**Hand-over after the customer visit: column palletizer for carton lines**

The customer integrates end-of-line packing cells and wants one standard machine to put behind each line: a four-axis column palletizer, with a swivel arm on an upright column and a vacuum plate that stays level. They expect to take 60 a year. Their own people install, program and service it.

**Work**
- 60 kg of product per pick, anywhere in the working area. A full pick has a flat top of 800 × 600 mm. Single cartons of 400 × 300 mm weigh up to 10 kg.
- Pick centres lie 1,100 to 2,200 mm from the column's turning centre, over 300° round it.
- Carton tops lie 450 to 1,850 mm above the floor.
- Five picks a minute, two shifts. Top speeds: 800 mm/s up and down, 80°/s round.
- Cartons placed within 5 mm.

**Site**
- Dry indoor hall with cardboard dust, concrete floor, fenced cell.
- Ducts hang at 3.0 m.
- The foot must fit a 720 mm square between low pallet conveyors. Their corners leave 510 mm from the turning centre for whatever swings behind the column.
- No more than 850 kg, for their forklift.
- 380 V three-phase, 6 kW; air at 6 bar. The control cabinet stands apart.

**Must fit**
- Their other grippers have ISO 9409-1-80-6-M8 faces.
- End-of-travel protection to performance level d, ISO 13849.
- A stop or power cut must not drop the load or let the arm sink.

**Price and shop**
It is a middle-priced machine: it competes with articulated robots, but has to last. We are a steel fabrication and machining shop. Sixty a year won't pay for patterns or moulds, and long precision grinding has to go out.

# The design

## What 60 kg at full stretch means

I put the elbow 1,405 mm from the turning centre and the wrist 1,050 mm from the elbow: 2,455 mm straight, and 995 mm with the elbow at its 135° limit. All rotary axes are upright, so the plate stays level without a linkage, and only the lift's motor works against the weight.

Estimated masses are 145 kg for carriage and inner arm, 55 kg for the outer arm and 27 kg for the gripper. With product, 287 kg hangs on the lift.

- **Lift:** 287 × 9.81 = 2,815 N.
- **Tilting at the rails:** (87 × 2.28 + 55 × 1.75 + 145 × 0.64) × 9.81 = 3.8 kN m.
- **Sideways:** cups hold a carton by friction, taken as 0.5. At 2.5 m/s² they need 60 × (9.81 + 2.5/0.5) = 890 N.

## What turns, and what lifts

| Choice | Option | Verdict |
|---|---|---|
| Slew | Fixed column, shoulder on the carriage | With the pivot 200 mm before a 320 mm carriage, a 150 mm arm hits its edge about 34° past square: some 250° straight, 290° at 2,200 mm with the elbow bent, not 300° |
| | **Whole column turns on its base** | ±165°; the shoulder's drive stays off the lift |
| Lift | Ball screw 32 × 20 | 800 mm/s needs 2,400 rpm; 2 m of free screw whirls near 1,300 |
| | Toothed belt | If it breaks, a motor brake no longer holds the load |
| | **Rack and pinion** | Speed doesn't depend on length; the brake acts through steel teeth |
| Balance | Counterweight | 227 kg more takes the machine past 850 kg |
| | **None** | The motor carries 2,815 N |

## The turning base

A sealed four-point slewing ring, raceway 490 mm, leaves its middle free for cables. A pinion of 18 teeth, module 5, runs in the ring's 116 outer teeth. Its motor and 25:1 gearbox stand close behind the column, and the tail sweeps a 460 mm radius.

If drive and brake both fail, the loaded arm brings about 840 J. A lug then turns a three-armed stop into three 50 × 80 mm polyurethane buffers. The lug meets the stop's narrow finger from either side at 168°, so a single lug serves the whole range of 330°.

## The column's straight faces

The column is a 300 × 250 × 8 mm hollow section. With the arm near the top, about 4.3 kN m over 2.1 m tilts it by 4.3e6 × 2,100 / (210,000 × 87e6) = 0.0005 rad, or 1.2 mm at the gripper.

A rolled and welded tube isn't straight enough for rails. Three welded pads are therefore milled and ground after stress relief. The left rail lies against eight dowels; the right rail and the rack are set from it. The long blocks stand 380 mm apart in height, so each of a pair carries 3.8 / 0.38 / 2 = 5 kN. In a brake stop that grows to about 8 kN, and the slew brake's 1.3 kN m adds 1.3 / 0.23 / 2 = 3 kN: 11 kN. A run into the slew buffers, which push back with about 9 kN m, brings 5 + 9 / 0.23 / 2 = 25 kN, against a rating of 47.3 kN.

## Arms

The inner arm is a 150 × 100 × 8 mm tube. Where its long gussets end, the moment is (87 × 1.84 + 55 × 1.31 + 45 × 0.75) × 9.81 = 2.6 kN m, with about 45 kg taken for the elbow end. On a 112 cm³ section that is 23 MPa at rest. The outer tube is 140 × 90 × 6 mm.

Software limits alone would miss performance level d at the elbow, so its motor has a safety encoder. At 137° the safety controller cuts the drive, and the buffers, which begin at 140°, take the swing: 134 × 1.73² / 2 = 200 J at 99°/s, which press one in by 35 %. At that speed the 3° between pass in 30 ms, and the torque must be off by then: at its peak of 1,500 N m the drive would add up to 180 J over the buffer's 7°. Before it is off it can already add 1,500 × 0.052 = 78 J over the 3°, and the buffers must still be worked out for that.

## Torque needed and given

| Axis | Needed, loaded | Continuous | Peak | Drive |
|---|---|---|---|---|
| Slew | 862 kg m² × 2.5/2.455 = 880 N m | 1,380 N m | 3,000 N m | 2 kW, 161:1 |
| Lift | 2,815 N | 4,100 N | 10,000 N | 3 kW, 10:1, 66 mm pinion |
| Elbow | 134 kg m² × 2.5/1.05 = 320 N m | 600 N m | 1,500 N m | 2 kW, 121:1 cycloidal |
| Wrist | 6.7 kg m² × 5 rad/s² = 34 N m | 150 N m | 410 N m | 750 W, 81:1 cycloidal |

At its peak the slew gearbox carries about 480 of 650 N m, and the lift's 10,000 × 0.033 = 330 of 420 N m.

## How hard the brakes may bite

The lift brake gives 16 N m: 16 × 10 / 0.033 = 4,850 N, or 1.7 times the hanging weight. The slew brake gives 8 N m. If both fall in as the load sinks and slews, I estimate 5.2 m/s² upward and 6 m/s² sideways. That takes 60 × (9.81 + 5.2 + 12) = 1,620 N, or 3,240 N with cardboard's factor of two. Twenty-eight cups of 52 mm and 66 N would give only 1,850 N; the 75 mm cups, of 120 N, give 3,360 N. Stronger brakes would eat the margin.

In an ordinary stop or power cut the drives slow the axes down first, and then the brakes shut. The ejector's check valve keeps the vacuum until leaks through the cardboard use it up. Its suction valve therefore opens without current, and at shutdown the air is turned off by hand once the plate is empty. An air tank must feed the ejector until the load is taken off; as it then blows without a pause, the tank's size must still be worked out from its air use and the time that the customer needs.

## The vacuum plate

Four rows of seven 75 mm cups span 723 × 435 mm, inside the full pick. By area such a cup pulls 66 × (75/52)² = 137 N; they are ordered for 120 N at least. A 400 × 300 mm carton, centred lengthwise under the plate, takes six cups: 720 N against 270 N for 10 kg in the hardest stop, or 540 N with cardboard's factor of two, where six 52 mm cups would give 396 N. The lips of the two middle cups reach over the gripper's screws, so the cups are pushed on to their stems after these. Each cup shuts its own valve if it meets no carton. Vacuum crosses the wrist through a channel between two rotary seals, so no hose winds round it.

## Materials and processes for sixty a year

| Pieces | Material | Process |
|---|---|---|
| Base, turntable | S235 | Plate cut, drum rolled, welded; ring seats machined afterwards |
| Column, pads | S235 | Sawn, welded, stress relieved; pads milled, then ground outside |
| Carriage plate | S235 | Plasma cut, drilled, ground on both faces |
| Arm tubes | S235 | Sawn, coped, welded |
| Joint housings, elbow hub | S355 | Turned; seats finished after welding |
| Slew stop, lug | S355 | Plasma cut and bored; sawn and bevelled |
| Pinions | 42CrMo4 | Turned, hobbed, induction hardened |
| Tool flange | C45 | Turned, drilled |
| Motor adapters | Aluminium 6061-T6 | Turned, drilled |
| Cup plate; manifolds | Aluminium 6061-T6 | Laser cut; sawn and drilled |
| Covers, brackets, cam, mast | S235 | Laser cut, bent where needed |

Nothing needs a pattern or a mould. Welded parts carry stock where a bearing, rail or reducer seats.

Motors, gearboxes, reducers, slewing ring, rails, rack, cable chain, buffers, switches, cups and ejector are bought.

## Cables through three moving axes

The bundle is clipped on the slew axis, and next 2.15 m higher in the column: 165 / 2.15 = 77° of twist a metre, where the cable allows 180°. A chain of 100 mm bend radius follows the carriage. Over the elbow the bundle hangs in a loop between a mast and a tab.

## Assembly and service

1. Anchor the base and pull-test each anchor; fit switches, buffers, stop and slewing ring.
2. Lower the column by its eye bolt, add the slew drive, and set the tooth play with a jack screw.
3. Fit rails, rack and carriage, then inner arm, lift drive, elbow, outer arm, wrist and gripper, and push on the cups.
4. Draw in the cables, set the elbow's and wrist's zeros with plain pins, and test brakes and limits.

Two covered hand holes reach the clips and switch plugs inside the column. A guard under the tail comes off to gauge the teeth.

## Check against the brief

| Target | Verdict |
|---|---|
| 60 kg everywhere | Drives suffice; outside a drive trip half of the cups' 3,360 N carries the 890 N and leaves (1,680 − 890) / 60 = 13 m/s² for the lift's own acceleration; tilting ratings of slewing ring (4.3 kN m at rest) and elbow reducer (1.2 kN m) to be confirmed, with half as much again for a brake stop |
| 800 × 600 mm picks; 10 kg singles | Met by these sums: plate 740 × 430 mm; six cups on a centred carton give 720 N, and a drive trip asks for 540 N. Grip to be tested on real cartons |
| 1,100–2,200 mm over 300° | Met: 995–2,455 mm, 330° |
| Tops at 450–1,850 mm | Met: cup lips 405–2,037 mm; cartons taller than 187 mm must enter the top layer from its open side |
| 800 mm/s, 80°/s | Met with an empty plate: motors at 2,315 and 2,150 of 3,000 rpm. With 60 kg at full reach, 2.5 m/s² allows √(2.5/2.455) = 1.0 rad/s, or 58°/s |
| Five picks a minute | To be tested; a 90° swing and 0.5 m strokes come to about 10 s |
| Within 5 mm | To be tested; slew tooth play gives 0.1 × 2,455/290 = 0.85 mm, before gearbox play |
| Under 3.0 m | Met: column 2,687 mm, raised cables about 2,710 mm |
| 720 mm square; 510 mm behind | Met by the base, 640 mm, and by the tail, 460 mm. The supply plugs aren't drawn: their sockets end 300 mm from the centre, so plugs and cable bends must be chosen to fit the 60 mm left |
| 850 kg | Not shown yet: the estimate of under 800 kg leaves only 6 %. The pieces' masses must be added up, and the first machine weighed |
| 380 V, 6 kW; air at 6 bar | Motors are wound for 380 V, and the ejector runs on 6 bar. At full speed the loaded lift takes 2,815 × 0.8 = 2.3 kW and the slew 880 × 1.0 = 0.9 kW; the other axes, the lift's acceleration and losses must be added, and peak power tested |
| ISO 9409-1-80-6-M8 | Met: six M8 on an 80 mm circle, 100 mm pilot, 50 mm bore, 8 mm pin; grippers wider than the 100 mm face need room for two vacuum fittings |
| Performance level d | Slew and lift have switches rated for it, the elbow a safety encoder that cuts its drive at 137°, backed by buffers; whole chain to be validated. The wrist has no end of travel, as no cable or hose crosses it |
| Load and arm held at a stop | Missed. Lift brake holds 1.7 times the weight, but after a drive trip at full speed the arm sinks about 270 mm first; cups then need 3,240 N with cardboard's factor of two, and give 3,360 N; in a power cut the ejector holds the load only while it has air, and the tank for that isn't sized. Grip, and how long the vacuum lasts, to be tested on real cartons |
| Two shifts, cardboard dust | Slewing ring sealed, rack oiled; life to be tested |
| Own people install, program and service it | Not shown: instructions and programming are to be tried out with them. The column must rise about 110 mm to pass over the ring, which leaves some 200 mm under the ducts for eye bolt and hook; lifting gear must be chosen to suit |
| Middle price | Not costed: bought parts and shop hours must be added up and set against articulated robots |

**Trade-offs, and what they still need**
- In a drive trip cardboard's factor of two takes 2 × 1,620 / 28 = 116 of each cup's 120 N. That leaves 4 %, and slippery film would eat into the factor itself. The cups also cover twice as much leaking cardboard as 52 mm ones would, so the trials may ask for a larger ejector.
- The lift's small buffers take 89 J an end, enough only for a creeping carriage, so from the slow-down switches on the safety controller brings the speed down to 100 mm/s.
- Elbow and wrist have no brakes. After a trip, resistors slow the elbow by 130 N m at most. It swings on meanwhile, so a lock for the cell's gate comes with the control cabinet. It opens only with current, by key in a power cut, and from inside by an escape release. The safety controller frees it once slew, lift and elbow read standstill and the wrist has had time to run down; that time must be measured.
- Stretched out, the machine stands only on its anchors. Their load in the hardest stop must be worked out, and the floor slab and the load for the anchors' pull test specified to suit.
- Welds at the long gussets' ends need a fatigue test.

## Next

The model that follows has no air tank yet. All four points hold up its release, and so do the tilting ratings, the weld test and the costing.

1. Ask the customer how long a load may have to hang in a power cut, size the air tank for it, and try cups, ejector and vacuum on real cartons.
2. Work out the elbow's buffers with the drive's 78 J added, validate its safety encoder, with the torque off within 30 ms, and the gate lock, and measure the wrist's run-down.
3. Settle anchors and slab.
4. Ask the customer whether 58°/s with 60 kg at full reach, and 270 mm of sinking after a drive trip, will do.

design.py (build123d, millimetres) builds the pieces and their assembly, and ends with product, the parts list, where each made piece names the folder of its shop programs. Its other words: bodies: what moves as one, the first standing still; joins: how the copies of a body hold; joints: a tree, each at 0 in the pose drawn; stops: copies that meet at the end of a range; couples: gears, screws, belts and cables; cables: drawn only; order: each copy with the way it comes from, and how far; show: about six seconds of the product at work; stands: false if it is held, hung or bolted down; mounted: what a wall, door or bench holds; slings: cloth or cord fast to two bodies; carries: the load of its use; yearly: how many are made in a year; spec: the ratings, loads, sizes and flows of such a product; drives: what moves each axis; tools: tool points with their payload. Part 1 of 5:

FILE: design.py
"""Four-axis column palletizer with a swivel arm and a vacuum plate."""

import functools
import math
from collections import namedtuple

from build123d import *


UP, DOWN = (Align.CENTER, Align.CENTER, Align.MIN), (Align.CENTER, Align.CENTER, Align.MAX)

# ---------------------------------------------------------------- standard sizes
G18, G14, G38 = 9.728, 13.157, 16.662  # ISO 228 pipe threads
PITCH = {4: 0.7, 5: 0.8, 6: 1, 8: 1.25, 10: 1.5, 12: 1.75, 16: 2, 20: 2.5, G18: 0.907, G14: 1.337, G38: 1.337}
CORE = {4: 3.3, 5: 4.2, 6: 5, 8: 6.8, 10: 8.5, 12: 10.2, 16: 14, 20: 17.5, G18: 8.8, G14: 11.8, G38: 15}
CLEAR = {4: 4.5, 5: 5.5, 6: 6.6, 8: 9, 10: 11, 12: 13.5, 16: 17.5}
HEAD = {4: (7, 3), 5: (8.5, 4), 6: (10, 5), 8: (13, 6), 10: (16, 8), 12: (18, 10), 16: (24, 14)}  # ISO 4762: head, key
WASHER = {8: (8.4, 16, 1.6), 10: (10.5, 20, 2), 12: (13, 24, 2.5), 16: (17, 30, 3)}  # ISO 7089: bore, outside, thickness
SINK = {6: (11, 7), 8: (14, 9), 10: (18, 11), 12: (20, 13)}  # counterbore: diameter, depth
COUNTERSUNK = {5: (11.2, 3), 10: (22.4, 6)}  # ISO 10642: head, key
FIT = 0.04  # play of a bought unit's h7 pilot in its H7 bore
EASY_FIT = 0.1  # play of an f7 pilot in its H8 bore
SLIP, PRESS = 0.02, 0.03  # play of a dowel in the piece that comes off, and its interference in the other
SLOT_FREE, SLOT_PLAY = 2, 0.05  # along and across a dowel's radial slot: the pilot centres, and the dowel only clocks
LEAD_IN, SHORT_LEAD_IN, CABLE_CHAMFER = 1, 0.5, 2
EDGE_BREAK = 0.5  # on the cut edges that a hand meets, where a plate isn't tumbled
GRIND = 0.5  # taken off stock plate and bar where a face seats
GROMMET_HOLE, GROMMET_BORE, GROMMET_D, GROMMET_LIP = 50, 42, 58, 2.2
GLAND = {16: (18, 21, 6), 20: (24, 24, 7)}  # flats, height, length of the thread
GLAND_PITCH, EARTH_DEPTH = 1.5, 11
TOOLING_HOLE = 9  # holds a plate on the machine's table
Clip = namedtuple("Clip", "d height screw_at")  # P-clip: the bundle, its middle over the seat, and from there to the screw
BUNDLE_CLIP, ARM_CLIP, LOOP_CLIP, CLIP_W, CLIP_LEGS = Clip(35, 20.5, 28), Clip(30, 18, 25), Clip(25, 15.5, 23), 15, 2


def ring_of(count, circle, start=0.0):
    """Points on a bolt circle."""
    return [(circle / 2 * math.cos(a), circle / 2 * math.sin(a)) for a in (math.radians(start + 360 * k / count) for k in range(count))]


def row_of(count, pitch, middle=0.0):
    return [middle + pitch * (k - (count - 1) / 2) for k in range(count)]


def corners_of(x, y):
    return [(-x, -y), (x, -y), (x, y), (-x, y)]


# ---------------------------------------------------------------- pose
BASE_TURN = 11  # the floor plate against the column's face
ELBOW_TURN = -49  # the outer arm against the inner arm
GRIPPER_TURN = 8  # the cup plate against the column's face
SLEW_RANGE, ELBOW_RANGE, WRIST_RANGE = 165, 135, 180  # each way; slew and elbow meet their buffers just beyond

# ---------------------------------------------------------------- base
FLOOR_W, FLOOR_T = 640, 25
ANCHORS = corners_of(295, 295)
ANCHOR_L = 70
SPARE_HOLE, SPARE_EDGE = 14, 297
SPARE_HOLES = [p for along in (155, 250) for p in corners_of(along, SPARE_EDGE) + corners_of(SPARE_EDGE, along)]
FLOOR_TOOLING = corners_of(170, 170)  # inside the drum
DRUM_D, DRUM_T, DRUM_H = 580, 8, 155
DRUM_GAP = 44  # degrees left open at the back for the service frame
BASE_GUSSET, GUSSET_T, GUSSET_TOE, GUSSET_SNIPE = (95, 82), 15, 10, 12
SERVICE_W, SERVICE_T, SERVICE_OPENING = 211, 8, (160, 108)
PANEL_W, PANEL_H, PANEL_T, PANEL_Y, PANEL_Z, PANEL_SCREWS = 200, 128, 6, 265, 68, corners_of(90, 48)
SOCKET_AT, SOCKET_CUT, SOCKET_SCREWS = [(-20, -30), (-20, 30)], (82, 35), corners_of(51.5, 16)  # size 16B bulkhead housing
AIR_PORT_AT, AIR_PORT = (62, 0), (20, 1.5)
BASE_EARTH = (-70, 114)  # under a window of the deck
DECK_D, DECK_T, SEAT_DEPTH = 570, 25, 2
DECK_Z = FLOOR_T + DRUM_H
DECK_TOP = DECK_Z + DECK_T
DECK_TOOLING = ring_of(4, 380, 45)
POST, POST_CLIP_Z = (55, 10, 120), 105  # it holds the cables on the slew axis
GUIDE_D, GUIDE_BORE, GUIDE_L, GUIDE_Z = 80, 60, 95, 165  # the cables' tube through the deck, and the slew stop's pivot
GUIDE_HOLE, COLLAR_D, COLLAR_T = 82, 96, 4  # its collar lies on the deck and carries the stop; it is welded from underneath
SWITCH, SWITCH_SUNK, SWITCH_GAP = (12, 1), 0.5, 2.5

# ---------------------------------------------------------------- slew stop
# The turntable's lug meets the finger of a three-armed stop face to face, and turns it into three buffers.
# Should drive and brake both fail, 840 J (60 kg at full reach and 80 degrees a second) press their 470 cm3 in by 27 %: 11 degrees, 9 kN m, 47 kN on the lug.
SLEW_STOP_AT, SLEW_STOP_ARMS = SLEW_RANGE + 3, (90, 210, 330)
SLEW_STOP_T, SLEW_STOP_W, SLEW_STOP_HUB, SLEW_STOP_PLAY, SLEW_STOP_RELIEF = 40, 50, 170, 1, 2
SLEW_STOP_ARM, SLEW_STOP_FINGER, SLEW_STOP_TIP = 160, 204, (26, 25)  # the arms back the buffers as they swell; the finger's tip is narrow, to leave the lug its length
SLEW_STOP_SEAT, SLEW_STOP_END_PLAY = (100, 1.5), 1  # the seat for the collar is milled to size from the top face, so the plate's own thickness may stray
SLEW_STOP_Z, SLEW_STOP_TOOLING = DECK_TOP + COLLAR_T - SLEW_STOP_SEAT[1], ring_of(3, 135, 30)
CIRCLIP_Z, CIRCLIP_SLOT = SLEW_STOP_Z + SLEW_STOP_T + SLEW_STOP_END_PLAY, 2.65  # DIN 471 80 x 2.5
SLEW_BUFFER, SLEW_BUFFER_R, SLEW_BUFFER_GAP = (50, 80, 10, 12), 114, 0.5  # diameter, height, thread, stud
SLEW_STOP_FREE = round(math.degrees(SLEW_BUFFER_GAP / (SLEW_BUFFER_R + SLEW_BUFFER[0] / 2)), 1)  # until it meets the buffers; their stroke comes on top
ABUTMENT_OFF, ABUTMENT_R = SLEW_STOP_W / 2 + SLEW_BUFFER_GAP + SLEW_BUFFER[1], 174
DECK_WINDOW = 60  # under the buffers, which swell as they are pressed
SLEW_LUG_T, SLEW_LUG_H, SLEW_LUG_R = 25, 50, 191  # the home switch sees it too
SLEW_LUG_BEVEL = 8  # outward its weld lies in a bevel, clear of the ring's pilot; with 8 mm fillets on the other three sides the blow's 1.4 kN m make 140 MPa
SLEW_LUG_RELIEF = 6  # on its lower inner edge, which passes over the abutments' welds

# ---------------------------------------------------------------- slew limits
# A cam under the inner ring has a track for each of two switches in the deck, and covers it from its trip on to the stop, each way.
# With 80 ms of dead time the brake alone stops the loaded arm in 44 degrees from full speed, and in 1.4 from 10 degrees a second.
Track = namedtuple("Track", "trip switch_r switch_at outer")
SLEW_TRACKS = (Track(120, 216.5, 50, 225), Track(SLEW_RANGE + 1, 235, 62, 243))  # slow down, and final limit
CAM_INNER, CAM_T, CAM_THREAD_DEPTH = 208, 6, 10
CAM_SCREWS = [ring_of(1, 2 * SLEW_TRACKS[0].switch_r, a)[0] for a in row_of(3, 50, SLEW_TRACKS[0].switch_at + 180)]

# ---------------------------------------------------------------- slewing ring and its drive
# A light four-point ring of the 20 mm ball series: bolt circles 44 off the raceway, 72 to the bore, teeth outside
RING_ID, RING_TRACK, RING_GAP, RING_H, RING_STEP, RING_BALL, RING_TEETH = 418, 490, 4, 56, 10, 20, 116
RING_Z = DECK_TOP - SEAT_DEPTH
RING_OUTER_CIRCLE, RING_INNER_CIRCLE, RING_PLAY = RING_TRACK + 44, RING_TRACK - 44, 0.2
RING_OUTER_SCREWS, RING_INNER_SCREWS, RING_THREAD_DEPTH = ring_of(16, RING_OUTER_CIRCLE), ring_of(12, RING_INNER_CIRCLE, 15), 24
RING_DOWEL, RING_DOWEL_DEPTH, RING_PORT = (-RING_INNER_CIRCLE / 2, 0), 12, (0, RING_INNER_CIRCLE / 2)
RING_PIN, RING_PIN_PRESS = (10, 20), 0.015  # an m6 dowel in an M7 hole: a light press, which doesn't strain the thin inner ring
NIPPLE, NIPPLE_HOLE, TEETH_NIPPLE_AT = (8, 1), 20, 135  # one nipple feeds the balls, the other the teeth as they pass
Pinion = namedtuple("Pinion", "module teeth backlash face length hub bore key")
SLEW_PINION = Pinion(5, 18, 0.1, 40, 60, 64, 40, 12)  # it slides on to its keyed shaft, and the end washer clamps it to the shoulder; the backlash is 0.85 at the tool
SLEW_DRIVE_Y = SLEW_PINION.module * (RING_TEETH + SLEW_PINION.teeth) / 2
SLEW_PLATE, SLEW_PLATE_T, SLEW_PLATE_SCREWS = (210, 160), 20, [(x, y) for x in (-88, 88) for y in row_of(3, 55)]
MESH_HOLE = {10: 12, 12: 15}  # wide, to set the mesh
JACK_BLOCK, JACK_GAP = (40, 20, 25), 5  # its screw sets the mesh, and is locked by a nut

# ---------------------------------------------------------------- turntable and column
TABLE_D, TABLE_T = 560, 25
TABLE_CABLE_HOLE, TABLE_PINION_HOLE = 120, 110
TAIL_W, TAIL_Y = 220, SLEW_DRIVE_Y + SLEW_PLATE[1] / 2 + JACK_GAP + JACK_BLOCK[1]  # it carries the slew drive, behind the column
KEY_HOLES, KEY_HOLE = [ring_of(1, RING_OUTER_CIRCLE, 90 + a)[0] for a in (-25, 25)], (16, 1.5)  # plugged; slewing brings each of the geared ring's screws under one
GUARD_T, GUARD_R, GUARD_H, GUARD_Z, GUARD_GAP, GUARD_SCREWS_Y = 3, 3, 87, 191, 2, (315, 415)  # it comes off to gauge and clean the teeth
TABLE_Z = RING_Z + RING_H - SEAT_DEPTH
TABLE_TOP = TABLE_Z + TABLE_T
TABLE_TOOLING = corners_of(110, 70)
RIM_D, RIM_T, RIM_H, RIM_SEAM = 610, 3, 122, -103
RIM_NOTCH = 44  # degrees left open for the tail and the pinion
RIM_RING_IN, RIM_RING_T, RIM_TAB, RIM_TAB_AT = 568, 6, 40, 34
WELD_GAP = 0.2
COLUMN_W, COLUMN_D, COLUMN_L, COLUMN_R = 300, 250, 2385, 16
COLUMN_T = 8
FACE_Y = -140
COLUMN_Y, COLUMN_TOP = FACE_Y + COLUMN_D / 2, TABLE_TOP + COLUMN_L
CAP_T, CAP_R = 20, 8  # thick enough for the lifting threads
LIFTING_HOLES, LIFTING_THREAD = [(0, 0), (0, -85)], 20  # plugged; an eye bolt in the first lifts the bare column, in the second the folded robot
COLUMN_GUSSET, COLUMN_GUSSET_Y = (90, 350), 98
SIDE_HOLES_Y, SIDE_HOLES_Z = (-72, -8), 560  # cable ways
COLUMN_DRAIN, COLUMN_DRAIN_X = 14, 61  # in the front wall's foot
POWER_GLAND, ENCODER_GLAND, EARTH_GLAND, COLUMN_EARTH = (-102, 440), (-115, 395), (105, 420), (105, 540)  # on the back wall
HAND_HOLE, HAND_HOLE_CUTS, HAND_HOLE_X, HAND_HOLES_Z = 90, row_of(3, 33), 37, (800, 2280)  # ovals in the back wall, by the limit switches and the cables' clips
COVER_D, COVER_T, COVER_SCREWS = 190, 3, ring_of(4, 172, 45)

# ---------------------------------------------------------------- lift
RAIL_X, RAIL_Z, RAIL_L, RAIL_W, RAIL_H, RAIL_WAIST, RAIL_PITCH, RAIL_SINK = 115, 1490, 2300, 28, 26, 20.5, 80, 12
RAIL_HOLES = row_of(29, RAIL_PITCH)
RAIL_JOINT, RAIL_SEAM = 90, 0.5  # a short length is butted to each rail's top; both are drawn as one
BLOCK_H, BLOCK_W, BLOCK_L, BLOCK_STEEL, BLOCK_GAP, BLOCK_SCREWS = 45, 60, 120.4, 93, 6, corners_of(20, 30)
# The pads lie clamped face down on the welding table, and the tube is shimmed and stitched to them, so its bow stays out of their faces.
PAD_L = 2380  # milled and ground on the welded column, once that is stress relieved
PAD_Z = TABLE_TOP + 10 + PAD_L / 2
RAIL_PAD_W, RAIL_PAD_T = 35, 15 - GRIND
RACK_PAD_W, RACK_PAD_T = 25, 25 - GRIND
DATUM_PAD_W, RAIL_DOWELS, RAIL_DOWEL_IN = 45, RAIL_HOLES[::4], 13.5  # the left rail lies against a row of dowels; the right rail and the rack are set from it
LIFT_PINION = Pinion(3, 22, 0.2, 32, 45, 50, 32, 10)
LIFT_MODULE, LIFT_TEETH = LIFT_PINION.module, LIFT_PINION.teeth
RACK_W, RACK_TEETH, RACK_Z, RACK_BACK_X, RACK_HOLE_IN = 29, 245, 1524, -38, 9
RACK_PITCH = math.pi * LIFT_MODULE
RACK_L = RACK_TEETH * RACK_PITCH
RACK_X = RACK_BACK_X + RACK_HOLE_IN
RACK_HOLES, RACK_DOWEL, RACK_DOWEL_DEPTH = row_of(19, 125), -1095, 17
PINION_X = RACK_BACK_X + RACK_W - LIFT_MODULE + LIFT_MODULE * LIFT_TEETH / 2
KEYWAY_DEPTH = 3.3  # DIN 6885
END_WASHER_D, END_WASHER_T = 50, 8
STOP_W, STOP_L, STOP_H, STOP_X, STOP_SCREWS, STOP_BUFFER_Z = 25, 66, 50, 71, (20, 50), 32
STOP_LOW, STOP_HIGH = 368, 2602
BUFFER = (25, 30, 6, 8)  # diameter, height, thread, stud
CARRIAGE_W, CARRIAGE_H, CARRIAGE_T, CARRIAGE_R, CARRIAGE_Z = 320, 492, 20 - GRIND, 15, 1056
CARRIAGE_BACK = FACE_Y - RAIL_PAD_T - BLOCK_H
CARRIAGE_FRONT = CARRIAGE_BACK - CARRIAGE_T
BLOCKS = corners_of(RAIL_X, 190)
CARRIAGE_BLOCK_SCREWS = [(x + u, y + v) for x, y in BLOCKS for u, v in BLOCK_SCREWS]
BLOCK_DOWELS, BLOCK_DOWEL_OUT = [(BLOCK_W / 2 + 8 / 2 - RAIL_X, y) for y in (-170, 170)], 12  # the left rail's blocks lie against them
CARRIAGE_STOP_SCREWS = [p for s in STOP_SCREWS for p in corners_of(STOP_X, CARRIAGE_H / 2 - s)]
CARRIAGE_TOOLING = [(x, y) for x in (-70, 70) for y in (-100, 150)]
CARRIAGE_PINION_HOLE = 84
PINION_Z = 900
LIFT_PLATE_H, LIFT_PLATE_T = 180, 15
LIFT_PLATE_SCREWS = [(x, PINION_Z - CARRIAGE_Z + y) for x in row_of(3, 36, 10) for y in (-76, 76)]
LIFT_PLATE_WINDOW = 15  # over the blocks' screws
LIFT_DOWN = CARRIAGE_Z - CARRIAGE_H / 2 - STOP_LOW - BUFFER[1]
LIFT_UP = STOP_HIGH - BUFFER[1] - CARRIAGE_Z - CARRIAGE_H / 2
OILER_W, OILER_H, OILER_T, OILER_Z, OILER_SCREW_Z, OILER_SCREWS, OILER_SLOT, OILER_EDGE = 60, 62, 4, 1322, 1290, (-12, 12), 14, 14
OILER_SPARE = -43  # a third thread, left of the bracket
FELT_W, FELT_Y = 24, -167
DOG_W, DOG_T, DOG_STRIP, DOG_SCREWS, DOG_SLOT = 100, 6, (40, 320), (-15, 15), 16  # its strip covers a switch from the trip on to the buffers; its slots set the trip
# With the drive dead and 80 ms before the brake bites, the loaded carriage sinks 270 from 800 mm a second. From a creep it brings the two buffers 82 of their 89 J at most.
LIMIT_LEADS, LIFT_MARGIN = (300, 15), 25  # to the buffers from the slow-down switch and the final limit, and from the end of the driven range
LIMIT_Y, LIMIT_OUT = -75, (CARRIAGE_W - COLUMN_W) / 2 - SWITCH_GAP
DOG_L = LIMIT_Y + DOG_STRIP[0] / 2 - CARRIAGE_FRONT

# ---------------------------------------------------------------- arms
ARM_Z, ELBOW_Y, OUTER_Z, OUTER_L = 1140, -1405, 1010, 1050
FLANGE_W, FLANGE_H, FLANGE_T, FLANGE_R = CARRIAGE_W, 250, 20 - GRIND, 10
FLANGE_X, FLANGE_ROW, BRACKET_ROW = 140, 104, 45
BRACKET_SCREWS = [(FLANGE_X, -BRACKET_ROW), (FLANGE_X, BRACKET_ROW)]
FLANGE_SCREWS = [*corners_of(FLANGE_X, FLANGE_ROW), (0, FLANGE_ROW), (0, -FLANGE_ROW), (-FLANGE_X, -BRACKET_ROW), (-FLANGE_X, BRACKET_ROW)]
FLANGE_DOWELS = [(-45, 0), (45, 0)]
ARM_ROOT = CARRIAGE_FRONT - FLANGE_T
INNER_L = ARM_ROOT - ELBOW_Y
INNER_W, INNER_H, OUTER_W, OUTER_H, TUBE_R = 150, 100, 140, 90, 12
INNER_T, OUTER_T = 8, 6  # the inner arm's wall is the heavier, as its long gussets end on it
ARM_GUSSET, ARM_GUSSET_X, SIDE_GUSSET, SIDE_GUSSET_T = (380, 72), 53, (140, 40), 12
INLET_AT = 180  # cable holes above and below, from the root
OUTER_INLET_AT, OUTER_OUTLET_AT = 221, 200  # from the elbow and from the wrist
HOSE_GLAND_AT, LEAD_GLAND_AT = 520, 480  # from the wrist, on the far side
# The wrist's bundle crosses the elbow between a clip on a mast and one on a tab. Its 540 mm stand above the lugs at every angle, bend by a radius of 75 or more,
# lie round the motor at one end of the range, and keep 30 from the inner arm and 50 from the buffers at both.
MAST_TURN, MAST_X, MAST_T, MAST_R, MAST_FOOT, MAST_SCREWS = 18, 70, 6, 6, 52, [(24, 143), (46, 143)]  # behind the elbow's motor, about its axis
MAST_OUTLINE = [(165, 12), (165, 18), (185, 28), (185, 55), (110, 225), (-8, 225), (-8, 190), (98, 190), (128, 160), (128, 12)]  # between its two bends
MAST_BEND, MAST_TIP, MAST_LOW_SCREW, MAST_TIP_SCREW, MAST_DIP = 30, 36, (175, 40), (18, 200), 30  # the tip aims the loop round the motor and down
CLIP_TAB, CLIP_TAB_AT, CLIP_TAB_SCREW, CLIP_TAB_SLOPE = (25, 24, 6), 181, 11, 40
DISTRIBUTOR_AT, DISTRIBUTOR_SCREWS = 250, (-35, 35)
# A lug meets its buffer face to face. 200 J (60 kg at 99 degrees a second) press its 66 cm3 in by 35 %: 7 degrees, 23 kN
ELBOW_STOP_ANGLE, ELBOW_STOP_AT, ELBOW_STOP_Z = 40, 145, 17  # between the arms as they meet; the buffer along the outer arm, and under the inner one
SWING_BUFFER, SWING_BUFFER_FOOT = (50, 28, 50), 6
SWING_STOP_T, SWING_STOP_W, SWING_STOP_TO = 30, 72, 230
ZERO_AT, ELBOW_PIN = -120, 8  # on the outer arm's far side a plain pin finds the elbow's zero, and locks it folded for transport
ELBOW_PIN_R, PIN_DEPTH, ZERO_TAB = 106.5, 12, (116, 30, 15)  # the pin goes up through a radial slot in the tab into the housing
WRIST_PIN, WRIST_PIN_R, ZERO_SLOT = 6, 82.5, (10, 6.1)  # the wrist's pin goes up through a radial slot in the gripper into the housing, so only the turn decides its fit
ELBOW_LUG, LUG_T, LUG_Y = [(104, 0), (175, 0), (175, 31), (135, 31), (104, 8)], 15, 42
HOUSING_H = 126
HUB_D, HUB_H = 195, 120
HUB_ROOM, HUB_RECESS, HUB_WEB, HUB_BORE = 150, 4, 22, 50

Servo = namedtuple("Servo", "frame corner pilot pilot_h circle screw flange shaft shaft_l key key_h journal bearing bearing_w stator rotor stack brake length")
SERVO_2KW = Servo(130, 165, 110, 5, 145, 8, 12, 22, 55, 8, 3, 25, 52, 15, 104, 60, 100, 0, 171)
SERVO_3KW = SERVO_2KW._replace(stack=118, brake=36, length=225)
SERVO_SLEW = SERVO_2KW._replace(brake=36, length=207)
SERVO_750W = Servo(80, 105, 70, 3, 90, 6, 8, 19, 35, 6, 2.5, 20, 42, 12, 66, 38, 88, 0, 137)
ELBOW_MOTOR_TURN, WRIST_MOTOR_TURN = 75, -72
POWER_PLUG, SMALL_PLUG = 25, 18
END_DISC, END_SLOPE = (66, 1), 10  # sunk in the encoder's cover of frame 130, and across that of frame 80

# Planetary gearboxes
# Slew at its peak: 480 of 650 N m, and 11 kN, 76 from the face, of the 12 that its bearings allow so far out. Lift at its peak: 330 of 420 N m
Gearbox = namedtuple("Gearbox", "ratio frame body pilot screws screw length shaft shaft_l pinion plate_t")
SLEW_GEARBOX = Gearbox(25, 142, 135, 130, ring_of(4, 165, 45), 10, 180, 40, 95, SLEW_PINION, SLEW_PLATE_T)
LIFT_GEARBOX = Gearbox(10, 120, 115, 110, ring_of(4, 130, 45), 8, 110, 32, 68, LIFT_PINION, LIFT_PLATE_T)

# Two-stage cycloidal reducers, from the output face up
Reducer = namedtuple("Reducer", "ratio od spigot output length case flange flange_t screws screw out_screws out_screw out_depth dowel dowel_d dowel_play hub shank seal")
ELBOW_REDUCER = Reducer(121, 190, 160, 128, 76, 7, 18, 24, ring_of(12, 175, 15), 8, ring_of(6, 96), 12, 21, (0, 48), 10, SLIP, 40, 26, 62)
WRIST_REDUCER = Reducer(81, 145, 124, 105, 65, 6, 15, 20, ring_of(12, 135, 15), 6, [ring_of(6, 80, 30)[k] for k in (0, 2, 3, 5)], 8, 15, (0, -40), 8, -PRESS, 30, 18, 47)
OUTPUT_DOWEL_DEPTH, WRIST_DOWEL = 12, (WRIST_REDUCER.dowel_d, 20)

# A joint: housing, and the adapter that carries the motor and closes the grease room
Joint = namedtuple("Joint", "reducer servo d z output_z room adapter_d adapter_t recess spigot_h block_h screws grease_z grease_at draw")
ELBOW = Joint(ELBOW_REDUCER, SERVO_2KW, 230, ARM_Z - HOUSING_H / 2, OUTER_Z + HUB_H / 2 - HUB_RECESS, 196, 205, 14, 12, 16, 44, ring_of(8, 184, 22.5), 76, 75, (8, 50))
WRIST = Joint(WRIST_REDUCER, SERVO_750W, 180, OUTER_Z - HOUSING_H / 2, 967, 150, 160, 12, 10, 22, 0, ring_of(6, 142), 85, -25, (6, 30))
GREASE_PLUG_L, GREASE_PORT_DEPTH = 8, 11  # grease goes in over the reducer, down through it, and out by a drain in the middle of its output
GREASE_WAY, SUMP_H = 8, 3
WEEP_HOLE, WEEP_Z = 8, 26  # in the elbow's motor block, over the shaft seal
INPUT_END = 30  # where the input gear ends, over the output face; a screw draws it on to the motor's shaft
ADAPTER_PLAY, CASE_GROOVE = 0.5, 6  # round the adapter's flange; from the reducer's flange to its O-ring
SEAL_W, SEAL_SHOULDER, CORD, CORD_GROOVE, CORD_DEPTH = 7, 4, 3, 3.8, 2.3

# ---------------------------------------------------------------- gripper
TOOL_D, TOOL_H, TOOL_RECESS, TOOL_THROUGH, TOOL_THREAD_DEPTH = WRIST.room - 0.4, 33, 3, 36, 20
TOOL_PILOT, TOOL_STEP, TOOL_BORE, TOOL_BORE_H, TOOL_SCREWS, TOOL_DOWEL = 100, 3, 50, 6, ring_of(6, 80), (0, 40)  # ISO 9409-1-80-6-M8
TOOL_Z = WRIST.output_z + TOOL_RECESS - TOOL_H
# The vacuum crosses the wrist inside it: from a port in the housing into a channel round the tool flange, between two seals, and down two ways to the manifolds
SWIVEL_Z, SWIVEL_CHANNEL, SWIVEL_RIM = 962, (124, 8), (126, 5)  # floor and width; bore and height
SWIVEL_SEAL, SWIVEL_SEALS, SWIVEL_SQUEEZE = (139, 4.2), row_of(2, 17, SWIVEL_Z), 0.4  # the groove's floor and width
SWIVEL_LEAD, SWIVEL_RELIEF = 3, (11, 1)  # the seals go in over a long chamfer, and the upper one passes the port in a relief
SWIVEL_PORT_AT, SWIVEL_PORT, SWIVEL_THREAD_DEPTH = -90, 8, 9
SWIVEL_WAYS, SWIVEL_WAY_DEPTH, SWIVEL_FITTING_HOLE = [ring_of(1, 126, a)[0] for a in (150, 30)], 22.5, 21
TOP_L, TOP_W, TOP_T = 244, 220, 12
TOP_Z = TOOL_Z + TOOL_STEP - TOP_T
RIB_L, RIB_T, RIB_END, RIB_SHOULDER, RIB_HOLE, RIB_HOLES = 470, 8, 24, (132, 58), 50, row_of(3, 85)
FOOT_W, FOOT_T, FOOT_Y, FOOT_SCREW_Y = 42, 8, 125, 135
PLATE_L, PLATE_W, PLATE_T, PLATE_TOP = 740, 430, 8, 854
RIB_H, RIB_HOLE_Z = TOP_Z + TOP_T - PLATE_TOP - FOOT_T, 40
CUP_PITCH, CUP_ROWS, CUP_HOLE = 108, row_of(4, 120), 10.5
CUPS = [(u, v) for v in CUP_ROWS for u in row_of(7, CUP_PITCH)]
FOOT_SCREWS = row_of(5, CUP_PITCH)
CUP_D, CUP_H, CUP_STEM = 75, 40, 14  # 28 cups of 120 N give 3,360 N: twice what the hardest stop takes, as cardboard asks
ACCESS_HOLE, DRAIN_HOLE = 15, 30  # for the key and the zero pin, and under the wrist's drain
MANIFOLD, MANIFOLD_X, MANIFOLD_SCREWS = (240, 40, 30), 245, corners_of(90, 13)
MANIFOLD_PORTS = [(u, 8 if k % 2 else -8) for k, u in enumerate(row_of(14, 15))]
MANIFOLD_SPARES = row_of(4, 45)
PORT_DEPTH, PORT_DRILL = 8, 14
EJECTOR, EJECTOR_AT, EJECTOR_DROP, EJECTOR_SCREWS = (130, 56, 28), 325, 5, [(-50, 0), (50, 0)]  # on the outer arm's far side, from the wrist
FEED_Y = 87  # the manifolds' feed tubes run along the rib
PAYLOAD = 60  # kg, on all the cups; with it the controller allows 2.5 m/s2 sideways, which at a friction of 0.5 takes 890 of their 3,360 N
# The brakes are no stronger than the cups bear. Falling in together as the load sinks and slews, they give 5.2 m/s2 upward and, with the elbow's resistors
# and the centripetal part, 6 sideways: 60 x (9.81 + 5.2 + 6 / 0.5) = 1,620 N.
SLEW_BRAKE, LIFT_BRAKE = 8, 16  # N m; the lift's holds 1.7 times the loaded carriage

# ---------------------------------------------------------------- cable chain
CHAIN_W, CHAIN_T, CHAIN_ROOM, CHAIN_R, CHAIN_PITCH, CHAIN_LINKS = 92, 42, (75, 27), 100, 47, 47
CHAIN_TAB, CHAIN_END, CHAIN_SEAM, CHAIN_RIBS = 6, 55, 1, (32, 48)
CHAIN_X, CHAIN_Y, CHAIN_LOW, CHAIN_BEND_Z = COLUMN_W / 2 + CHAIN_TAB + CHAIN_T / 2, -79, 720, 1900
CHAIN_FREE_Z = CHAIN_BEND_Z - (CHAIN_LINKS * CHAIN_PITCH - (CHAIN_BEND_Z - CHAIN_LOW) - math.pi * CHAIN_R)
CHAIN_SCREWS, CHAIN_FIXED_SCREW_Z, CHAIN_FREE_SCREW_Z = (-14, 14), 650, 1116
BRACKET_T, BRACKET_R, BRACKET_W, BRACKET_HEAD, BRACKET_FROM, BRACKET_TO, BRACKET_LEG = 6, 6, 80, 136, 120, 160, -45
BRACKET_NECK_R = 25
BRACKET_X = CHAIN_X + 2 * CHAIN_R - CHAIN_T / 2 - CHAIN_TAB


# ================================================================ features
def turned(*points):
    """A solid of revolution about Z through (radius, z) points."""
    with BuildPart() as part:
        with BuildSketch(Plane.XZ):
            Polygon(*points, align=None)
        revolve(axis=Axis.Z)
    return part.part


def drill_depth(thread, depth):
    return depth + math.ceil(2.5 * PITCH[thread])


@functools.cache
def drilled(d, depth):
    """A blind hole, down from z = 0, with the drill's point."""
    return turned((0, 0), (d / 2, 0), (d / 2, -depth), (0, -depth - 0.3 * d))


@functools.cache
def tapped(thread, depth):
    """A blind tapped hole, down from z = 0."""
    core, floor = CORE[thread] / 2, -drill_depth(thread, depth)
    return turned((0, 0), (thread / 2, 0), (thread / 2, -depth), (core, -depth), (core, floor), (0, floor - 0.6 * core))


def on_top(points, z):
    return Locations(*[(x, y, z) for x, y in points])


def underneath(points, z):
    return Locations(*[Location((x, y, z), (180, 0, 0)) for x, y in points])


def facing(origin, normal):
    return Plane(origin, z_dir=normal).location


def radial(radius, angle, z):
    """A place on a round wall: point and outward normal."""
    x, y = ring_of(1, 2, angle)[0]
    return (radius * x, radius * y, z), (x, y, 0)


def counterbore(screw):
    CounterBoreHole(CLEAR[screw] / 2, SINK[screw][0] / 2, SINK[screw][1])


def countersink(screw):
    CounterSinkHole(CLEAR[screw] / 2, COUNTERSUNK[screw][0] / 2, counter_sink_angle=90)


def mouth(part, d, end=-1):
    """The upper edge of a round wall, or with end 0 its lower one."""
    return part.edges().filter_by(GeomType.CIRCLE).filter_by(lambda edge: math.isclose(2 * edge.radius, d)).sort_by(Axis.Z)[end]


def border(part, end=-1):
    """The outer edges of a plate's top, or with end 0 of its underside."""
    return part.faces().sort_by(Axis.Z)[end].outer_wire().edges()


def mouths(part, d, end=-1):
    """The edges of all holes of one size in a plate's top, or with end 0 in its underside."""
    return part.edges().filter_by(GeomType.CIRCLE).filter_by(lambda edge: math.isclose(2 * edge.radius, d)).group_by(Axis.Z)[end]


def dowel_slot(at, d):
    with BuildSketch() as slot:
        with Locations(at):
            SlotOverall(d + SLOT_FREE, d + SLOT_PLAY, rotation=math.degrees(math.atan2(at[1], at[0])))
    return slot.sketch


def gear_outline(module, teeth, thinner, tip, root):
    """Involute teeth of 20 degrees between two radii, the first tooth on +X."""
    pitch, pressure = module * teeth / 2, math.radians(20)
    base = pitch * math.cos(pressure)
    involute = lambda a: math.tan(a) - a
    half = lambda r: (math.pi * module / 2 - thinner) / (2 * pitch) + involute(pressure) - involute(math.acos(min(base / r, 1)))
    low = max(base, root + module / 2)
    radii = [low, (2 * low + tip) / 3, tip]
    foot = [(r, half(low) + wider * module / r) for r, wider in ((root, 0.37), (root + 0.13 * module, 0.16), (low, 0))]  # the fillet that the hob leaves
    at = lambda r, a: (r * math.cos(a), r * math.sin(a))
    with BuildSketch() as tooth:
        with BuildLine():
            for side in (-1, 1):
                ThreePointArc(*[at(r, side * half(r)) for r in radii])
                ThreePointArc(*[at(r, side * a) for r, a in foot])
                Line(at(root - module, 0), at(root, side * foot[0][1]))
            Line(at(tip, -half(tip)), at(tip, half(tip)))
        make_face()
    with BuildSketch() as outline:
        Circle(root)
        with PolarLocations(0, teeth):
            add(tooth.sketch)
    return outline.sketch


def gusset_outline(length, height):
    """A triangle with blunt toes; its square corner, at the origin, is sniped to clear the weld."""
    with BuildSketch() as outline:
        Polygon((GUSSET_SNIPE, 0), (length, 0), (length, GUSSET_TOE), (GUSSET_TOE, height), (0, height), (0, GUSSET_SNIPE), align=None)
    return outline.sketch


def free_slope(edges):
    """Those of a gusset's edges that run from toe to toe."""
    return edges.filter_by(lambda edge: min(edge.center().X, edge.center().Y) > GUSSET_SNIPE)


def gusset(length, height, thickness):
    with BuildPart() as part:
        extrude(gusset_outline(length, height), thickness)
        chamfer(free_slope(part.edges()), EDGE_BREAK)
    return part.part


def rolled(diameter, thickness, height, gap):
    """A plate rolled round Z, open by gap degrees about +X."""
    with BuildPart() as part:
        with BuildSketch(Plane.XZ.rotated((0, 0, gap / 2))):
            with Locations((diameter / 2 - thickness, 0)):
                Rectangle(thickness, height, align=Align.MIN)
        revolve(axis=Axis.Z, revolution_arc=360 - gap)
    return part.part


def rolled_ends(part):
    """The outer edges on both sides of a rolled plate's gap."""
    return part.edges().filter_by(Axis.Z).group_by(Axis.X)[-1]


def tube_section(width, height, wall, radius):
    with BuildSketch() as section:
        RectangleRounded(width, height, radius)
        RectangleRounded(width - 2 * wall, height - 2 * wall, radius - wall, mode=Mode.SUBTRACT)
    return section.sketch


def motor_square(servo):
    with BuildSketch() as square:
        Rectangle(servo.frame, servo.frame)
        Circle(servo.corner / 2, mode=Mode.INTERSECT)
    return square.sketch


def motor_screws(servo):
    return ring_of(4, servo.circle, 45)


# ================================================================ base
def make_floor_plate():
    with BuildPart() as part:
        with BuildSketch():
            RectangleRounded(FLOOR_W, FLOOR_W, 5)
        extrude(amount=FLOOR_T)
        chamfer(border(part), EDGE_BREAK)
        with on_top(ANCHORS, FLOOR_T):
            Hole(CLEAR[16] / 2)
        with on_top(SPARE_HOLES, FLOOR_T):
            Hole(SPARE_HOLE / 2)
        chamfer(mouths(part, SPARE_HOLE), EDGE_BREAK)
        with on_top(FLOOR_TOOLING, FLOOR_T):
            Hole(TOOLING_HOLE / 2)
        with on_top([BASE_EARTH], FLOOR_T):
            add(tapped(6, EARTH_DEPTH), mode=Mode.SUBTRACT)
    return part.part


def make_drum():
    with BuildPart() as part:
        add(rolled(DRUM_D, DRUM_T, DRUM_H, DRUM_GAP))
        chamfer(rolled_ends(part), EDGE_BREAK)
    return part.part


def make_service_frame():
    """Drawn about its opening."""
    with BuildPart() as part:
        with BuildSketch():
            with Locations((0, -PANEL_Z)):
                Rectangle(SERVICE_W, DRUM_H, align=(Align.CENTER, Align.MIN))
            RectangleRounded(*SERVICE_OPENING, 6, mode=Mode.SUBTRACT)
        extrude(amount=SERVICE_T)
        with on_top(PANEL_SCREWS, SERVICE_T):
            Hole(6 / 2)
    return part.part


def make_connector_plate():
    with BuildPart() as part:
        with BuildSketch():
            RectangleRounded(PANEL_W, PANEL_H, 6)
            with Locations(*SOCKET_AT):
                RectangleRounded(*SOCKET_CUT, 3, mode=Mode.SUBTRACT)
            with Locations(*PANEL_SCREWS):
                Circle(CLEAR[6] / 2, mode=Mode.SUBTRACT)
        extrude(amount=PANEL_T)
        with on_top(SOCKET_AT, PANEL_T), Locations(*SOCKET_SCREWS):
            Hole(4 / 2)
        with on_top([AIR_PORT_AT], PANEL_T):
            Hole(AIR_PORT[0] / 2)
    return part.part


def make_base_gusset():
    return gusset(*BASE_GUSSET, GUSSET_T)


POST_X = BUNDLE_CLIP.screw_at / 2
POST_SCREW = ((BUNDLE_CLIP.screw_at - POST_X, POST[1] / 2, POST_CLIP_Z), (0, 1, 0))


def make_cable_post():
    with BuildPart() as part:
        Box(*POST, align=UP)
        with Locations(facing(*POST_SCREW)):
            Hole(6 / 2)
    return part.part


DECK_PILOT = RING_TRACK + RING_GAP - RING_PLAY
HOME_SWITCH, SLEW_SWITCHES = (0, -SLEW_LUG_R), [ring_of(1, 2 * track.switch_r, track.switch_at)[0] for track in SLEW_TRACKS]
DECK_SWITCHES = [HOME_SWITCH, *SLEW_SWITCHES]


def deck_outline():
    with BuildSketch() as outline:
        Circle(DECK_D / 2)
        Circle(GUIDE_HOLE / 2, mode=Mode.SUBTRACT)
        with PolarLocations(SLEW_BUFFER_R, len(SLEW_STOP_ARMS), SLEW_STOP_ARMS[0]):
            RectangleRounded(DECK_WINDOW, 2 * ABUTMENT_OFF, 5, mode=Mode.SUBTRACT)
    return outline.sketch


def make_deck():
    with BuildPart() as part:
        extrude(deck_outline(), DECK_T)
        with BuildSketch(Plane.XY.offset(DECK_T)):  # seat and pilot of the geared ring
            Circle(DECK_D / 2)
            Circle(DECK_PILOT / 2, mode=Mode.SUBTRACT)
        extrude(amount=-SEAT_DEPTH, mode=Mode.SUBTRACT)
        chamfer(mouth(part, DECK_PILOT), SHORT_LEAD_IN)
        for points, d in ((RING_OUTER_SCREWS, 10), (DECK_TOOLING, TOOLING_HOLE), (DECK_SWITCHES, SWITCH[0])):
            with on_top(points, DECK_T):
                Hole(d / 2)
    return part.part


GUIDE_FLARE = (4, 12)  # across and along, at both mouths
GUIDE_COLLAR, GUIDE_GROOVE = (DECK_TOP - GUIDE_Z, DECK_TOP + COLLAR_T - GUIDE_Z), (CIRCLIP_Z - GUIDE_Z, CIRCLIP_Z - GUIDE_Z + CIRCLIP_SLOT)


def make_cable_guide():
    outer, bore, (wider, flare), c, groove = GUIDE_D / 2, GUIDE_BORE / 2, GUIDE_FLARE, LEAD_IN, EXTERNAL_CIRCLIP_GROOVE / 2
    (seat, shoulder), (low, high) = GUIDE_COLLAR, GUIDE_GROOVE
    return turned((bore + wider, 0), (outer - c, 0), (outer, c), (outer, seat), (COLLAR_D / 2, seat), (COLLAR_D / 2, shoulder), (outer, shoulder),
                  (outer, low), (groove, low), (groove, high), (outer, high), (outer, GUIDE_L - c), (outer - c, GUIDE_L), (bore + wider, GUIDE_L), (bore, GUIDE_L - flare), (bore, flare))


SLEW_STOP_BORE = GUIDE_D + SLEW_STOP_PLAY


def slew_stop_outline(bore):
    arm, tip, neck = SLEW_STOP_W / 2, SLEW_STOP_TIP[1] / 2, SLEW_STOP_FINGER - SLEW_STOP_TIP[0]
    finger = [(SLEW_STOP_ARM, arm), (neck, tip), (SLEW_STOP_FINGER, tip)]
    with BuildSketch() as outline:
        Circle(SLEW_STOP_HUB / 2)
        for angle in SLEW_STOP_ARMS:
            Rectangle(SLEW_STOP_ARM, SLEW_STOP_W, rotation=angle, align=(Align.MIN, Align.CENTER))
        Polygon(*[(x, -y) for x, y in finger], *reversed(finger), rotation=SLEW_STOP_ARMS[0], align=None)
        Circle(bore / 2, mode=Mode.SUBTRACT)
    return outline.sketch


def make_slew_stop():
    with BuildPart() as part:
        extrude(slew_stop_outline(SLEW_STOP_BORE), SLEW_STOP_T)
        Cylinder(SLEW_STOP_SEAT[0] / 2, SLEW_STOP_SEAT[1], align=UP, mode=Mode.SUBTRACT)
        chamfer(mouth(part, SLEW_STOP_BORE, 0), SLEW_STOP_RELIEF)
        with on_top(SLEW_STOP_TOOLING, SLEW_STOP_T):
            Hole(TOOLING_HOLE / 2)
    return part.part


def make_slew_cam():
    """Drawn about the slew axis, as it lies with the column at home; its screws' heads are on z = 0."""
    with BuildPart() as part:
        for track in SLEW_TRACKS:
            with BuildSketch(Plane.XZ.rotated((0, 0, track.switch_at + track.trip))):
                with Locations((CAM_INNER, 0)):
                    Rectangle(track.outer - CAM_INNER, CAM_T, align=Align.MIN)
            revolve(axis=Axis.Z, revolution_arc=360 - 2 * track.trip)
        with underneath(CAM_SCREWS, 0):
            countersink(5)
    return part.part


def slanted(angle, along, across, z=0):
    """The point so far along a line that leaves the origin at this angle, and so far to its left."""
    return tuple((Rot(0, 0, angle) * Pos(along, across, z)).position)


ABUTMENT_HALF, ABUTMENT_DEPTH = 180 / len(SLEW_STOP_ARMS), SLEW_BUFFER[3] + 2
ABUTMENT_SEATS = [(slanted(-s * ABUTMENT_HALF, SLEW_BUFFER_R, s * ABUTMENT_OFF, SLEW_STOP_T / 2), slanted(-s * ABUTMENT_HALF, 0, -s)) for s in (-1, 1)]


def make_abutment():
    """Drawn about the slew axis, between two arms of the stop."""
    with BuildPart() as part:
        with BuildSketch():
            Circle(ABUTMENT_R)
            for s in (-1, 1):
                Rectangle(4 * ABUTMENT_R, 2 * ABUTMENT_OFF, rotation=s * ABUTMENT_HALF, mode=Mode.SUBTRACT)
            split(bisect_by=Plane.YZ)
        extrude(amount=SLEW_STOP_T)
        with Locations(*[facing(*p) for p in ABUTMENT_SEATS]):
            add(tapped(SLEW_BUFFER[2], ABUTMENT_DEPTH), mode=Mode.SUBTRACT)
    return part.part


# ================================================================ turntable and column
TABLE_PILOT, TABLE_SLOT_DEPTH = RING_ID - RING_PLAY, SEAT_DEPTH + RING_PIN[1] - RING_DOWEL_DEPTH + 1
TABLE_DRIVE_SCREWS = [(x, SLEW_DRIVE_Y + y) for x, y in SLEW_PLATE_SCREWS]
TABLE_GUARD_SCREWS, GUARD_THREAD_DEPTH = [((s * TAIL_W / 2, y, (SEAT_DEPTH + TABLE_T) / 2), (s, 0, 0)) for s in (-1, 1) for y in GUARD_SCREWS_Y], 12


def table_outline():
    with BuildSketch() as outline:
        Circle(TABLE_D / 2)
        Rectangle(TAIL_W, TAIL_Y, align=(Align.CENTER, Align.MIN))
        Circle(TABLE_CABLE_HOLE / 2, mode=Mode.SUBTRACT)
        with Locations((0, SLEW_DRIVE_Y)):
            Circle(TABLE_PINION_HOLE / 2, mode=Mode.SUBTRACT)
    return outline.sketch


def make_turntable():
    with BuildPart() as part:
        extrude(table_outline(), TABLE_T)
        chamfer(border(part), EDGE_BREAK)
        with BuildSketch():  # seat and pilot of the inner ring
            add(table_outline())
            Circle(TABLE_PILOT / 2, mode=Mode.SUBTRACT)
        extrude(amount=SEAT_DEPTH, mode=Mode.SUBTRACT)
        chamfer(mouth(part, TABLE_PILOT, 0), SHORT_LEAD_IN)
        chamfer([mouth(part, TABLE_CABLE_HOLE, end) for end in (0, -1)], CABLE_CHAMFER)
        with on_top(RING_INNER_SCREWS, TABLE_T):
            counterbore(12)
        for points, d in ((TABLE_TOOLING, TOOLING_HOLE), (TABLE_DRIVE_SCREWS, 12), (KEY_HOLES, KEY_HOLE[0]), ([RING_PORT], NIPPLE_HOLE)):
            with on_top(points, TABLE_T):
                Hole(d / 2)
        chamfer(mouths(part, SINK[12][0]), EDGE_BREAK)
        extrude(dowel_slot(RING_DOWEL, RING_PIN[0]), TABLE_SLOT_DEPTH, mode=Mode.SUBTRACT)
        with Locations(*[facing(*p) for p in TABLE_GUARD_SCREWS]):
            add(tapped(6, GUARD_THREAD_DEPTH), mode=Mode.SUBTRACT)
    return part.part


RIM_GAP = 0.2  # degrees, the seam
RIM_Z = TABLE_TOP - RIM_H
RIM_NOTCH_AT, RIM_NOTCH_Z = 90 - RIM_SEAM, GUARD_Z + GUARD_T - RIM_Z
RIM_NIPPLE = radial(RIM_D / 2, TEETH_NIPPLE_AT - RIM_SEAM, RING_Z + (RING_H - RING_STEP) / 2 - RIM_Z)

def make_rim_band():
    with BuildPart() as part:
        add(rolled(RIM_D, RIM_T, RIM_H, RIM_GAP))
        chamfer([mouth(part, RIM_D), mouth(part, RIM_D, 0), mouth(part, RIM_D - 2 * RIM_T, 0), *rolled_ends(part)], EDGE_BREAK)
        with Locations((0, 0, RIM_NOTCH_Z)):
            Cylinder(RIM_D, RIM_H, RIM_NOTCH, rotation=(0, 0, RIM_NOTCH_AT - RIM_NOTCH / 2), align=Align.MIN, mode=Mode.SUBTRACT)
        with Locations(facing(*RIM_NIPPLE)):
            Hole(NIPPLE[0] / 2, 2 * RIM_T)
    return part.part


def rim_ring_outline():
    with BuildSketch() as outline:
        Circle(RIM_D / 2 - RIM_T - WELD_GAP)
        Circle(RIM_RING_IN / 2, mode=Mode.SUBTRACT)
        with PolarLocations((TABLE_D + RIM_RING_IN) / 4, 4, RIM_TAB_AT):  # tabs that are welded to the turntable
            Rectangle(2 * RIM_RING_T, RIM_TAB)
        Circle(TABLE_D / 2 + WELD_GAP, mode=Mode.SUBTRACT)
        Rectangle(TAIL_W + 2 * WELD_GAP, TAIL_Y, align=(Align.CENTER, Align.MIN), mode=Mode.SUBTRACT)
    return outline.sketch


def rim_arcs(edges):
    """Those of the rim ring's edges that run round it, without the tabs' ends."""
    return edges.filter_by(GeomType.CIRCLE).filter_by(lambda edge: round(2 * edge.radius) >= RIM_RING_IN)


def make_rim_ring():
    with BuildPart() as part:
        extrude(rim_ring_outline(), RIM_RING_T)
        chamfer(rim_arcs(border(part)), EDGE_BREAK)
    return part.part


SLEW_LUG_MITRE = 180 - SLEW_STOP_AT
SLEW_LUG_HALF = round(SLEW_LUG_R * math.tan(math.radians(SLEW_LUG_MITRE)) - SLEW_STOP_TIP[1] / 2 / math.cos(math.radians(SLEW_LUG_MITRE)), 1)


def make_slew_lug():
    """Wider outward, along +Y, so that each end lies flat on the stop's finger."""
    with BuildPart() as part:
        with BuildSketch():
            Trapezoid(2 * SLEW_LUG_HALF + SLEW_LUG_T * math.tan(math.radians(SLEW_LUG_MITRE)), SLEW_LUG_T, 90 - SLEW_LUG_MITRE, rotation=180)
        extrude(amount=-SLEW_LUG_H)
        chamfer(part.edges().group_by(Axis.Z)[-1].sort_by(Axis.Y)[-1], SLEW_LUG_BEVEL)
        chamfer(part.edges().group_by(Axis.Z)[0].sort_by(Axis.Y)[0], SLEW_LUG_RELIEF)
    return part.part


JACK_SCREW = ((0, JACK_BLOCK[1] / 2, SLEW_PLATE_T / 2), (0, 1, 0))


def make_jack_block():
    with BuildPart() as part:
        Box(*JACK_BLOCK, align=UP)
        with Locations(facing(*JACK_SCREW)):
            Hole(8 / 2)
    return part.part


GUARD_X, GUARD_TO = TAIL_W / 2 - GUARD_R, TAIL_Y + GUARD_GAP - GUARD_R  # where its bends begin
GUARD_FROM = math.sqrt((RIM_D / 2 + GUARD_GAP) ** 2 - GUARD_X ** 2)
GUARD_SCREWS = [((x + s * GUARD_T, y, TABLE_Z + z - GUARD_Z), (s, 0, 0)) for (x, y, z), (s, _, _) in TABLE_GUARD_SCREWS]


def guard_floor():
    with BuildSketch() as floor:
        Rectangle(2 * GUARD_X, GUARD_TO, align=(Align.CENTER, Align.MIN))
        Circle(RIM_D / 2 + GUARD_GAP, mode=Mode.SUBTRACT)
    return floor.sketch


def make_pinion_guard():
    """A tray under the turntable's tail, drawn about the slew axis."""
    bend, side = GUARD_R + GUARD_T, GUARD_TO - GUARD_FROM
    with BuildPart() as part:
        extrude(guard_floor(), GUARD_T)
        for corner, out, length in (((GUARD_X, GUARD_TO, 0), (1, 0, 0), side), ((-GUARD_X, GUARD_FROM, 0), (-1, 0, 0), side), ((-GUARD_X, GUARD_TO, 0), (0, 1, 0), 2 * GUARD_X)):
            with BuildSketch(Plane(corner, x_dir=out, z_dir=Vector(out).cross(Vector(0, 0, 1)))):
                with Locations((0, bend)):
                    Circle(bend)
                    Circle(GUARD_R, mode=Mode.SUBTRACT)
                    Rectangle(bend, bend, align=(Align.MIN, Align.MAX), mode=Mode.INTERSECT)
                with Locations((GUARD_R, bend)):
                    Rectangle(GUARD_T, GUARD_H - bend, align=Align.MIN)
            extrude(amount=length)
        with Locations(*[facing(*p) for p in GUARD_SCREWS]):
            Hole(CLEAR[6] / 2, GUARD_T)
    return part.part


# Places on the column's walls: point and outward normal, from the middle of its foot
COLUMN_STOP_SCREWS = [((x, -COLUMN_D / 2, z - TABLE_TOP), (0, -1, 0)) for x in (-STOP_X, STOP_X) for s in STOP_SCREWS for z in (STOP_LOW - s, STOP_HIGH + s)]
COLUMN_CHAIN_SCREWS = [((COLUMN_W / 2, CHAIN_Y - COLUMN_Y + s, CHAIN_FIXED_SCREW_Z - TABLE_TOP), (1, 0, 0)) for s in CHAIN_SCREWS]
LIMITS_Z = sorted(ARM_Z + end - side * (lead - DOG_STRIP[1] / 2) for end, side in ((-LIFT_DOWN, -1), (LIFT_UP, 1)) for lead in LIMIT_LEADS)
COLUMN_SWITCHES = [((-COLUMN_W / 2, LIMIT_Y - COLUMN_Y, z - TABLE_TOP), (-1, 0, 0)) for z in LIMITS_Z]
COLUMN_DRAINS = [((COLUMN_DRAIN_X, -COLUMN_D / 2, COLUMN_DRAIN / 4), (0, -1, 0))]
COLUMN_CABLE_HOLES = [((COLUMN_W / 2, y - COLUMN_Y, SIDE_HOLES_Z - TABLE_TOP), (1, 0, 0)) for y in SIDE_HOLES_Y]
COLUMN_LARGE_GLANDS, COLUMN_SMALL_GLANDS, COLUMN_EARTH_SCREWS, COLUMN_HAND_HOLES = (
    [((x, COLUMN_D / 2, z - TABLE_TOP), (0, 1, 0)) for x, z in points] for points in ([POWER_GLAND], [ENCODER_GLAND, EARTH_GLAND], [COLUMN_EARTH], [(HAND_HOLE_X, z) for z in HAND_HOLES_Z]))
COLUMN_COVER_SCREWS = [((x + u, y, z + v), normal) for (x, y, z), normal in COLUMN_HAND_HOLES for u, v in COVER_SCREWS]
COLUMN_HAND_CUTS = [((x + u, y, z), normal) for (x, y, z), normal in COLUMN_HAND_HOLES for u in HAND_HOLE_CUTS]
CLIP_SCREWS = [(RACK_X, HAND_HOLES_Z[1]), (RAIL_X - 12, HAND_HOLES_Z[1]), (RAIL_X - 12, HAND_HOLES_Z[0])]  # inside, behind the pads and facing the hand holes
COLUMN_CLIP_SCREWS = [((x, -COLUMN_D / 2, z - TABLE_TOP), (0, -1, 0)) for x, z in CLIP_SCREWS]


def make_column():
    with BuildPart() as part:
        extrude(tube_section(COLUMN_W, COLUMN_D, COLUMN_T, COLUMN_R), COLUMN_L)
        for places, d in ((COLUMN_STOP_SCREWS, 8), (COLUMN_CHAIN_SCREWS, 5), (COLUMN_SWITCHES, SWITCH[0]), (COLUMN_CABLE_HOLES, GROMMET_HOLE), (COLUMN_DRAINS, COLUMN_DRAIN),
                          (COLUMN_LARGE_GLANDS, 20), (COLUMN_SMALL_GLANDS, 16), (COLUMN_HAND_CUTS, HAND_HOLE), (COLUMN_EARTH_SCREWS + COLUMN_COVER_SCREWS + COLUMN_CLIP_SCREWS, 6)):
            with Locations(*[facing(*p) for p in places]):
                Hole(d / 2, COLUMN_T + 1)
    return part.part


def make_column_cap():
    with BuildPart() as part:
        with BuildSketch():
            RectangleRounded(COLUMN_W, COLUMN_D, CAP_R)
        extrude(amount=CAP_T)
        chamfer(border(part), EDGE_BREAK)
        with on_top(LIFTING_HOLES, CAP_T):
            Hole(LIFTING_THREAD / 2)
    return part.part


def make_column_cover():
    with BuildPart() as part:
        Cylinder(COVER_D / 2, COVER_T, align=UP)
        with on_top(COVER_SCREWS, COVER_T):
            Hole(CLEAR[6] / 2)
    return part.part


def make_column_gusset():
    return gusset(*COLUMN_GUSSET, GUSSET_T)


RAIL_PAD_HOLES = [(0, RAIL_Z - PAD_Z + s) for s in RAIL_HOLES]
RACK_PAD_HOLES = [(0, RACK_Z - PAD_Z + s) for s in RACK_HOLES]
DATUM_PAD_DOWELS = [(-(RAIL_W + 8) / 2, RAIL_Z - PAD_Z + s) for s in RAIL_DOWELS]
Pad = namedtuple("Pad", "middle width seat holes dowels")  # its screws stand on x = 0
RAIL_PAD = Pad(0, RAIL_PAD_W, RAIL_PAD_T, RAIL_PAD_HOLES, [])
DATUM_PAD = Pad((RAIL_PAD_W - DATUM_PAD_W) / 2, DATUM_PAD_W, RAIL_PAD_T, RAIL_PAD_HOLES, DATUM_PAD_DOWELS)
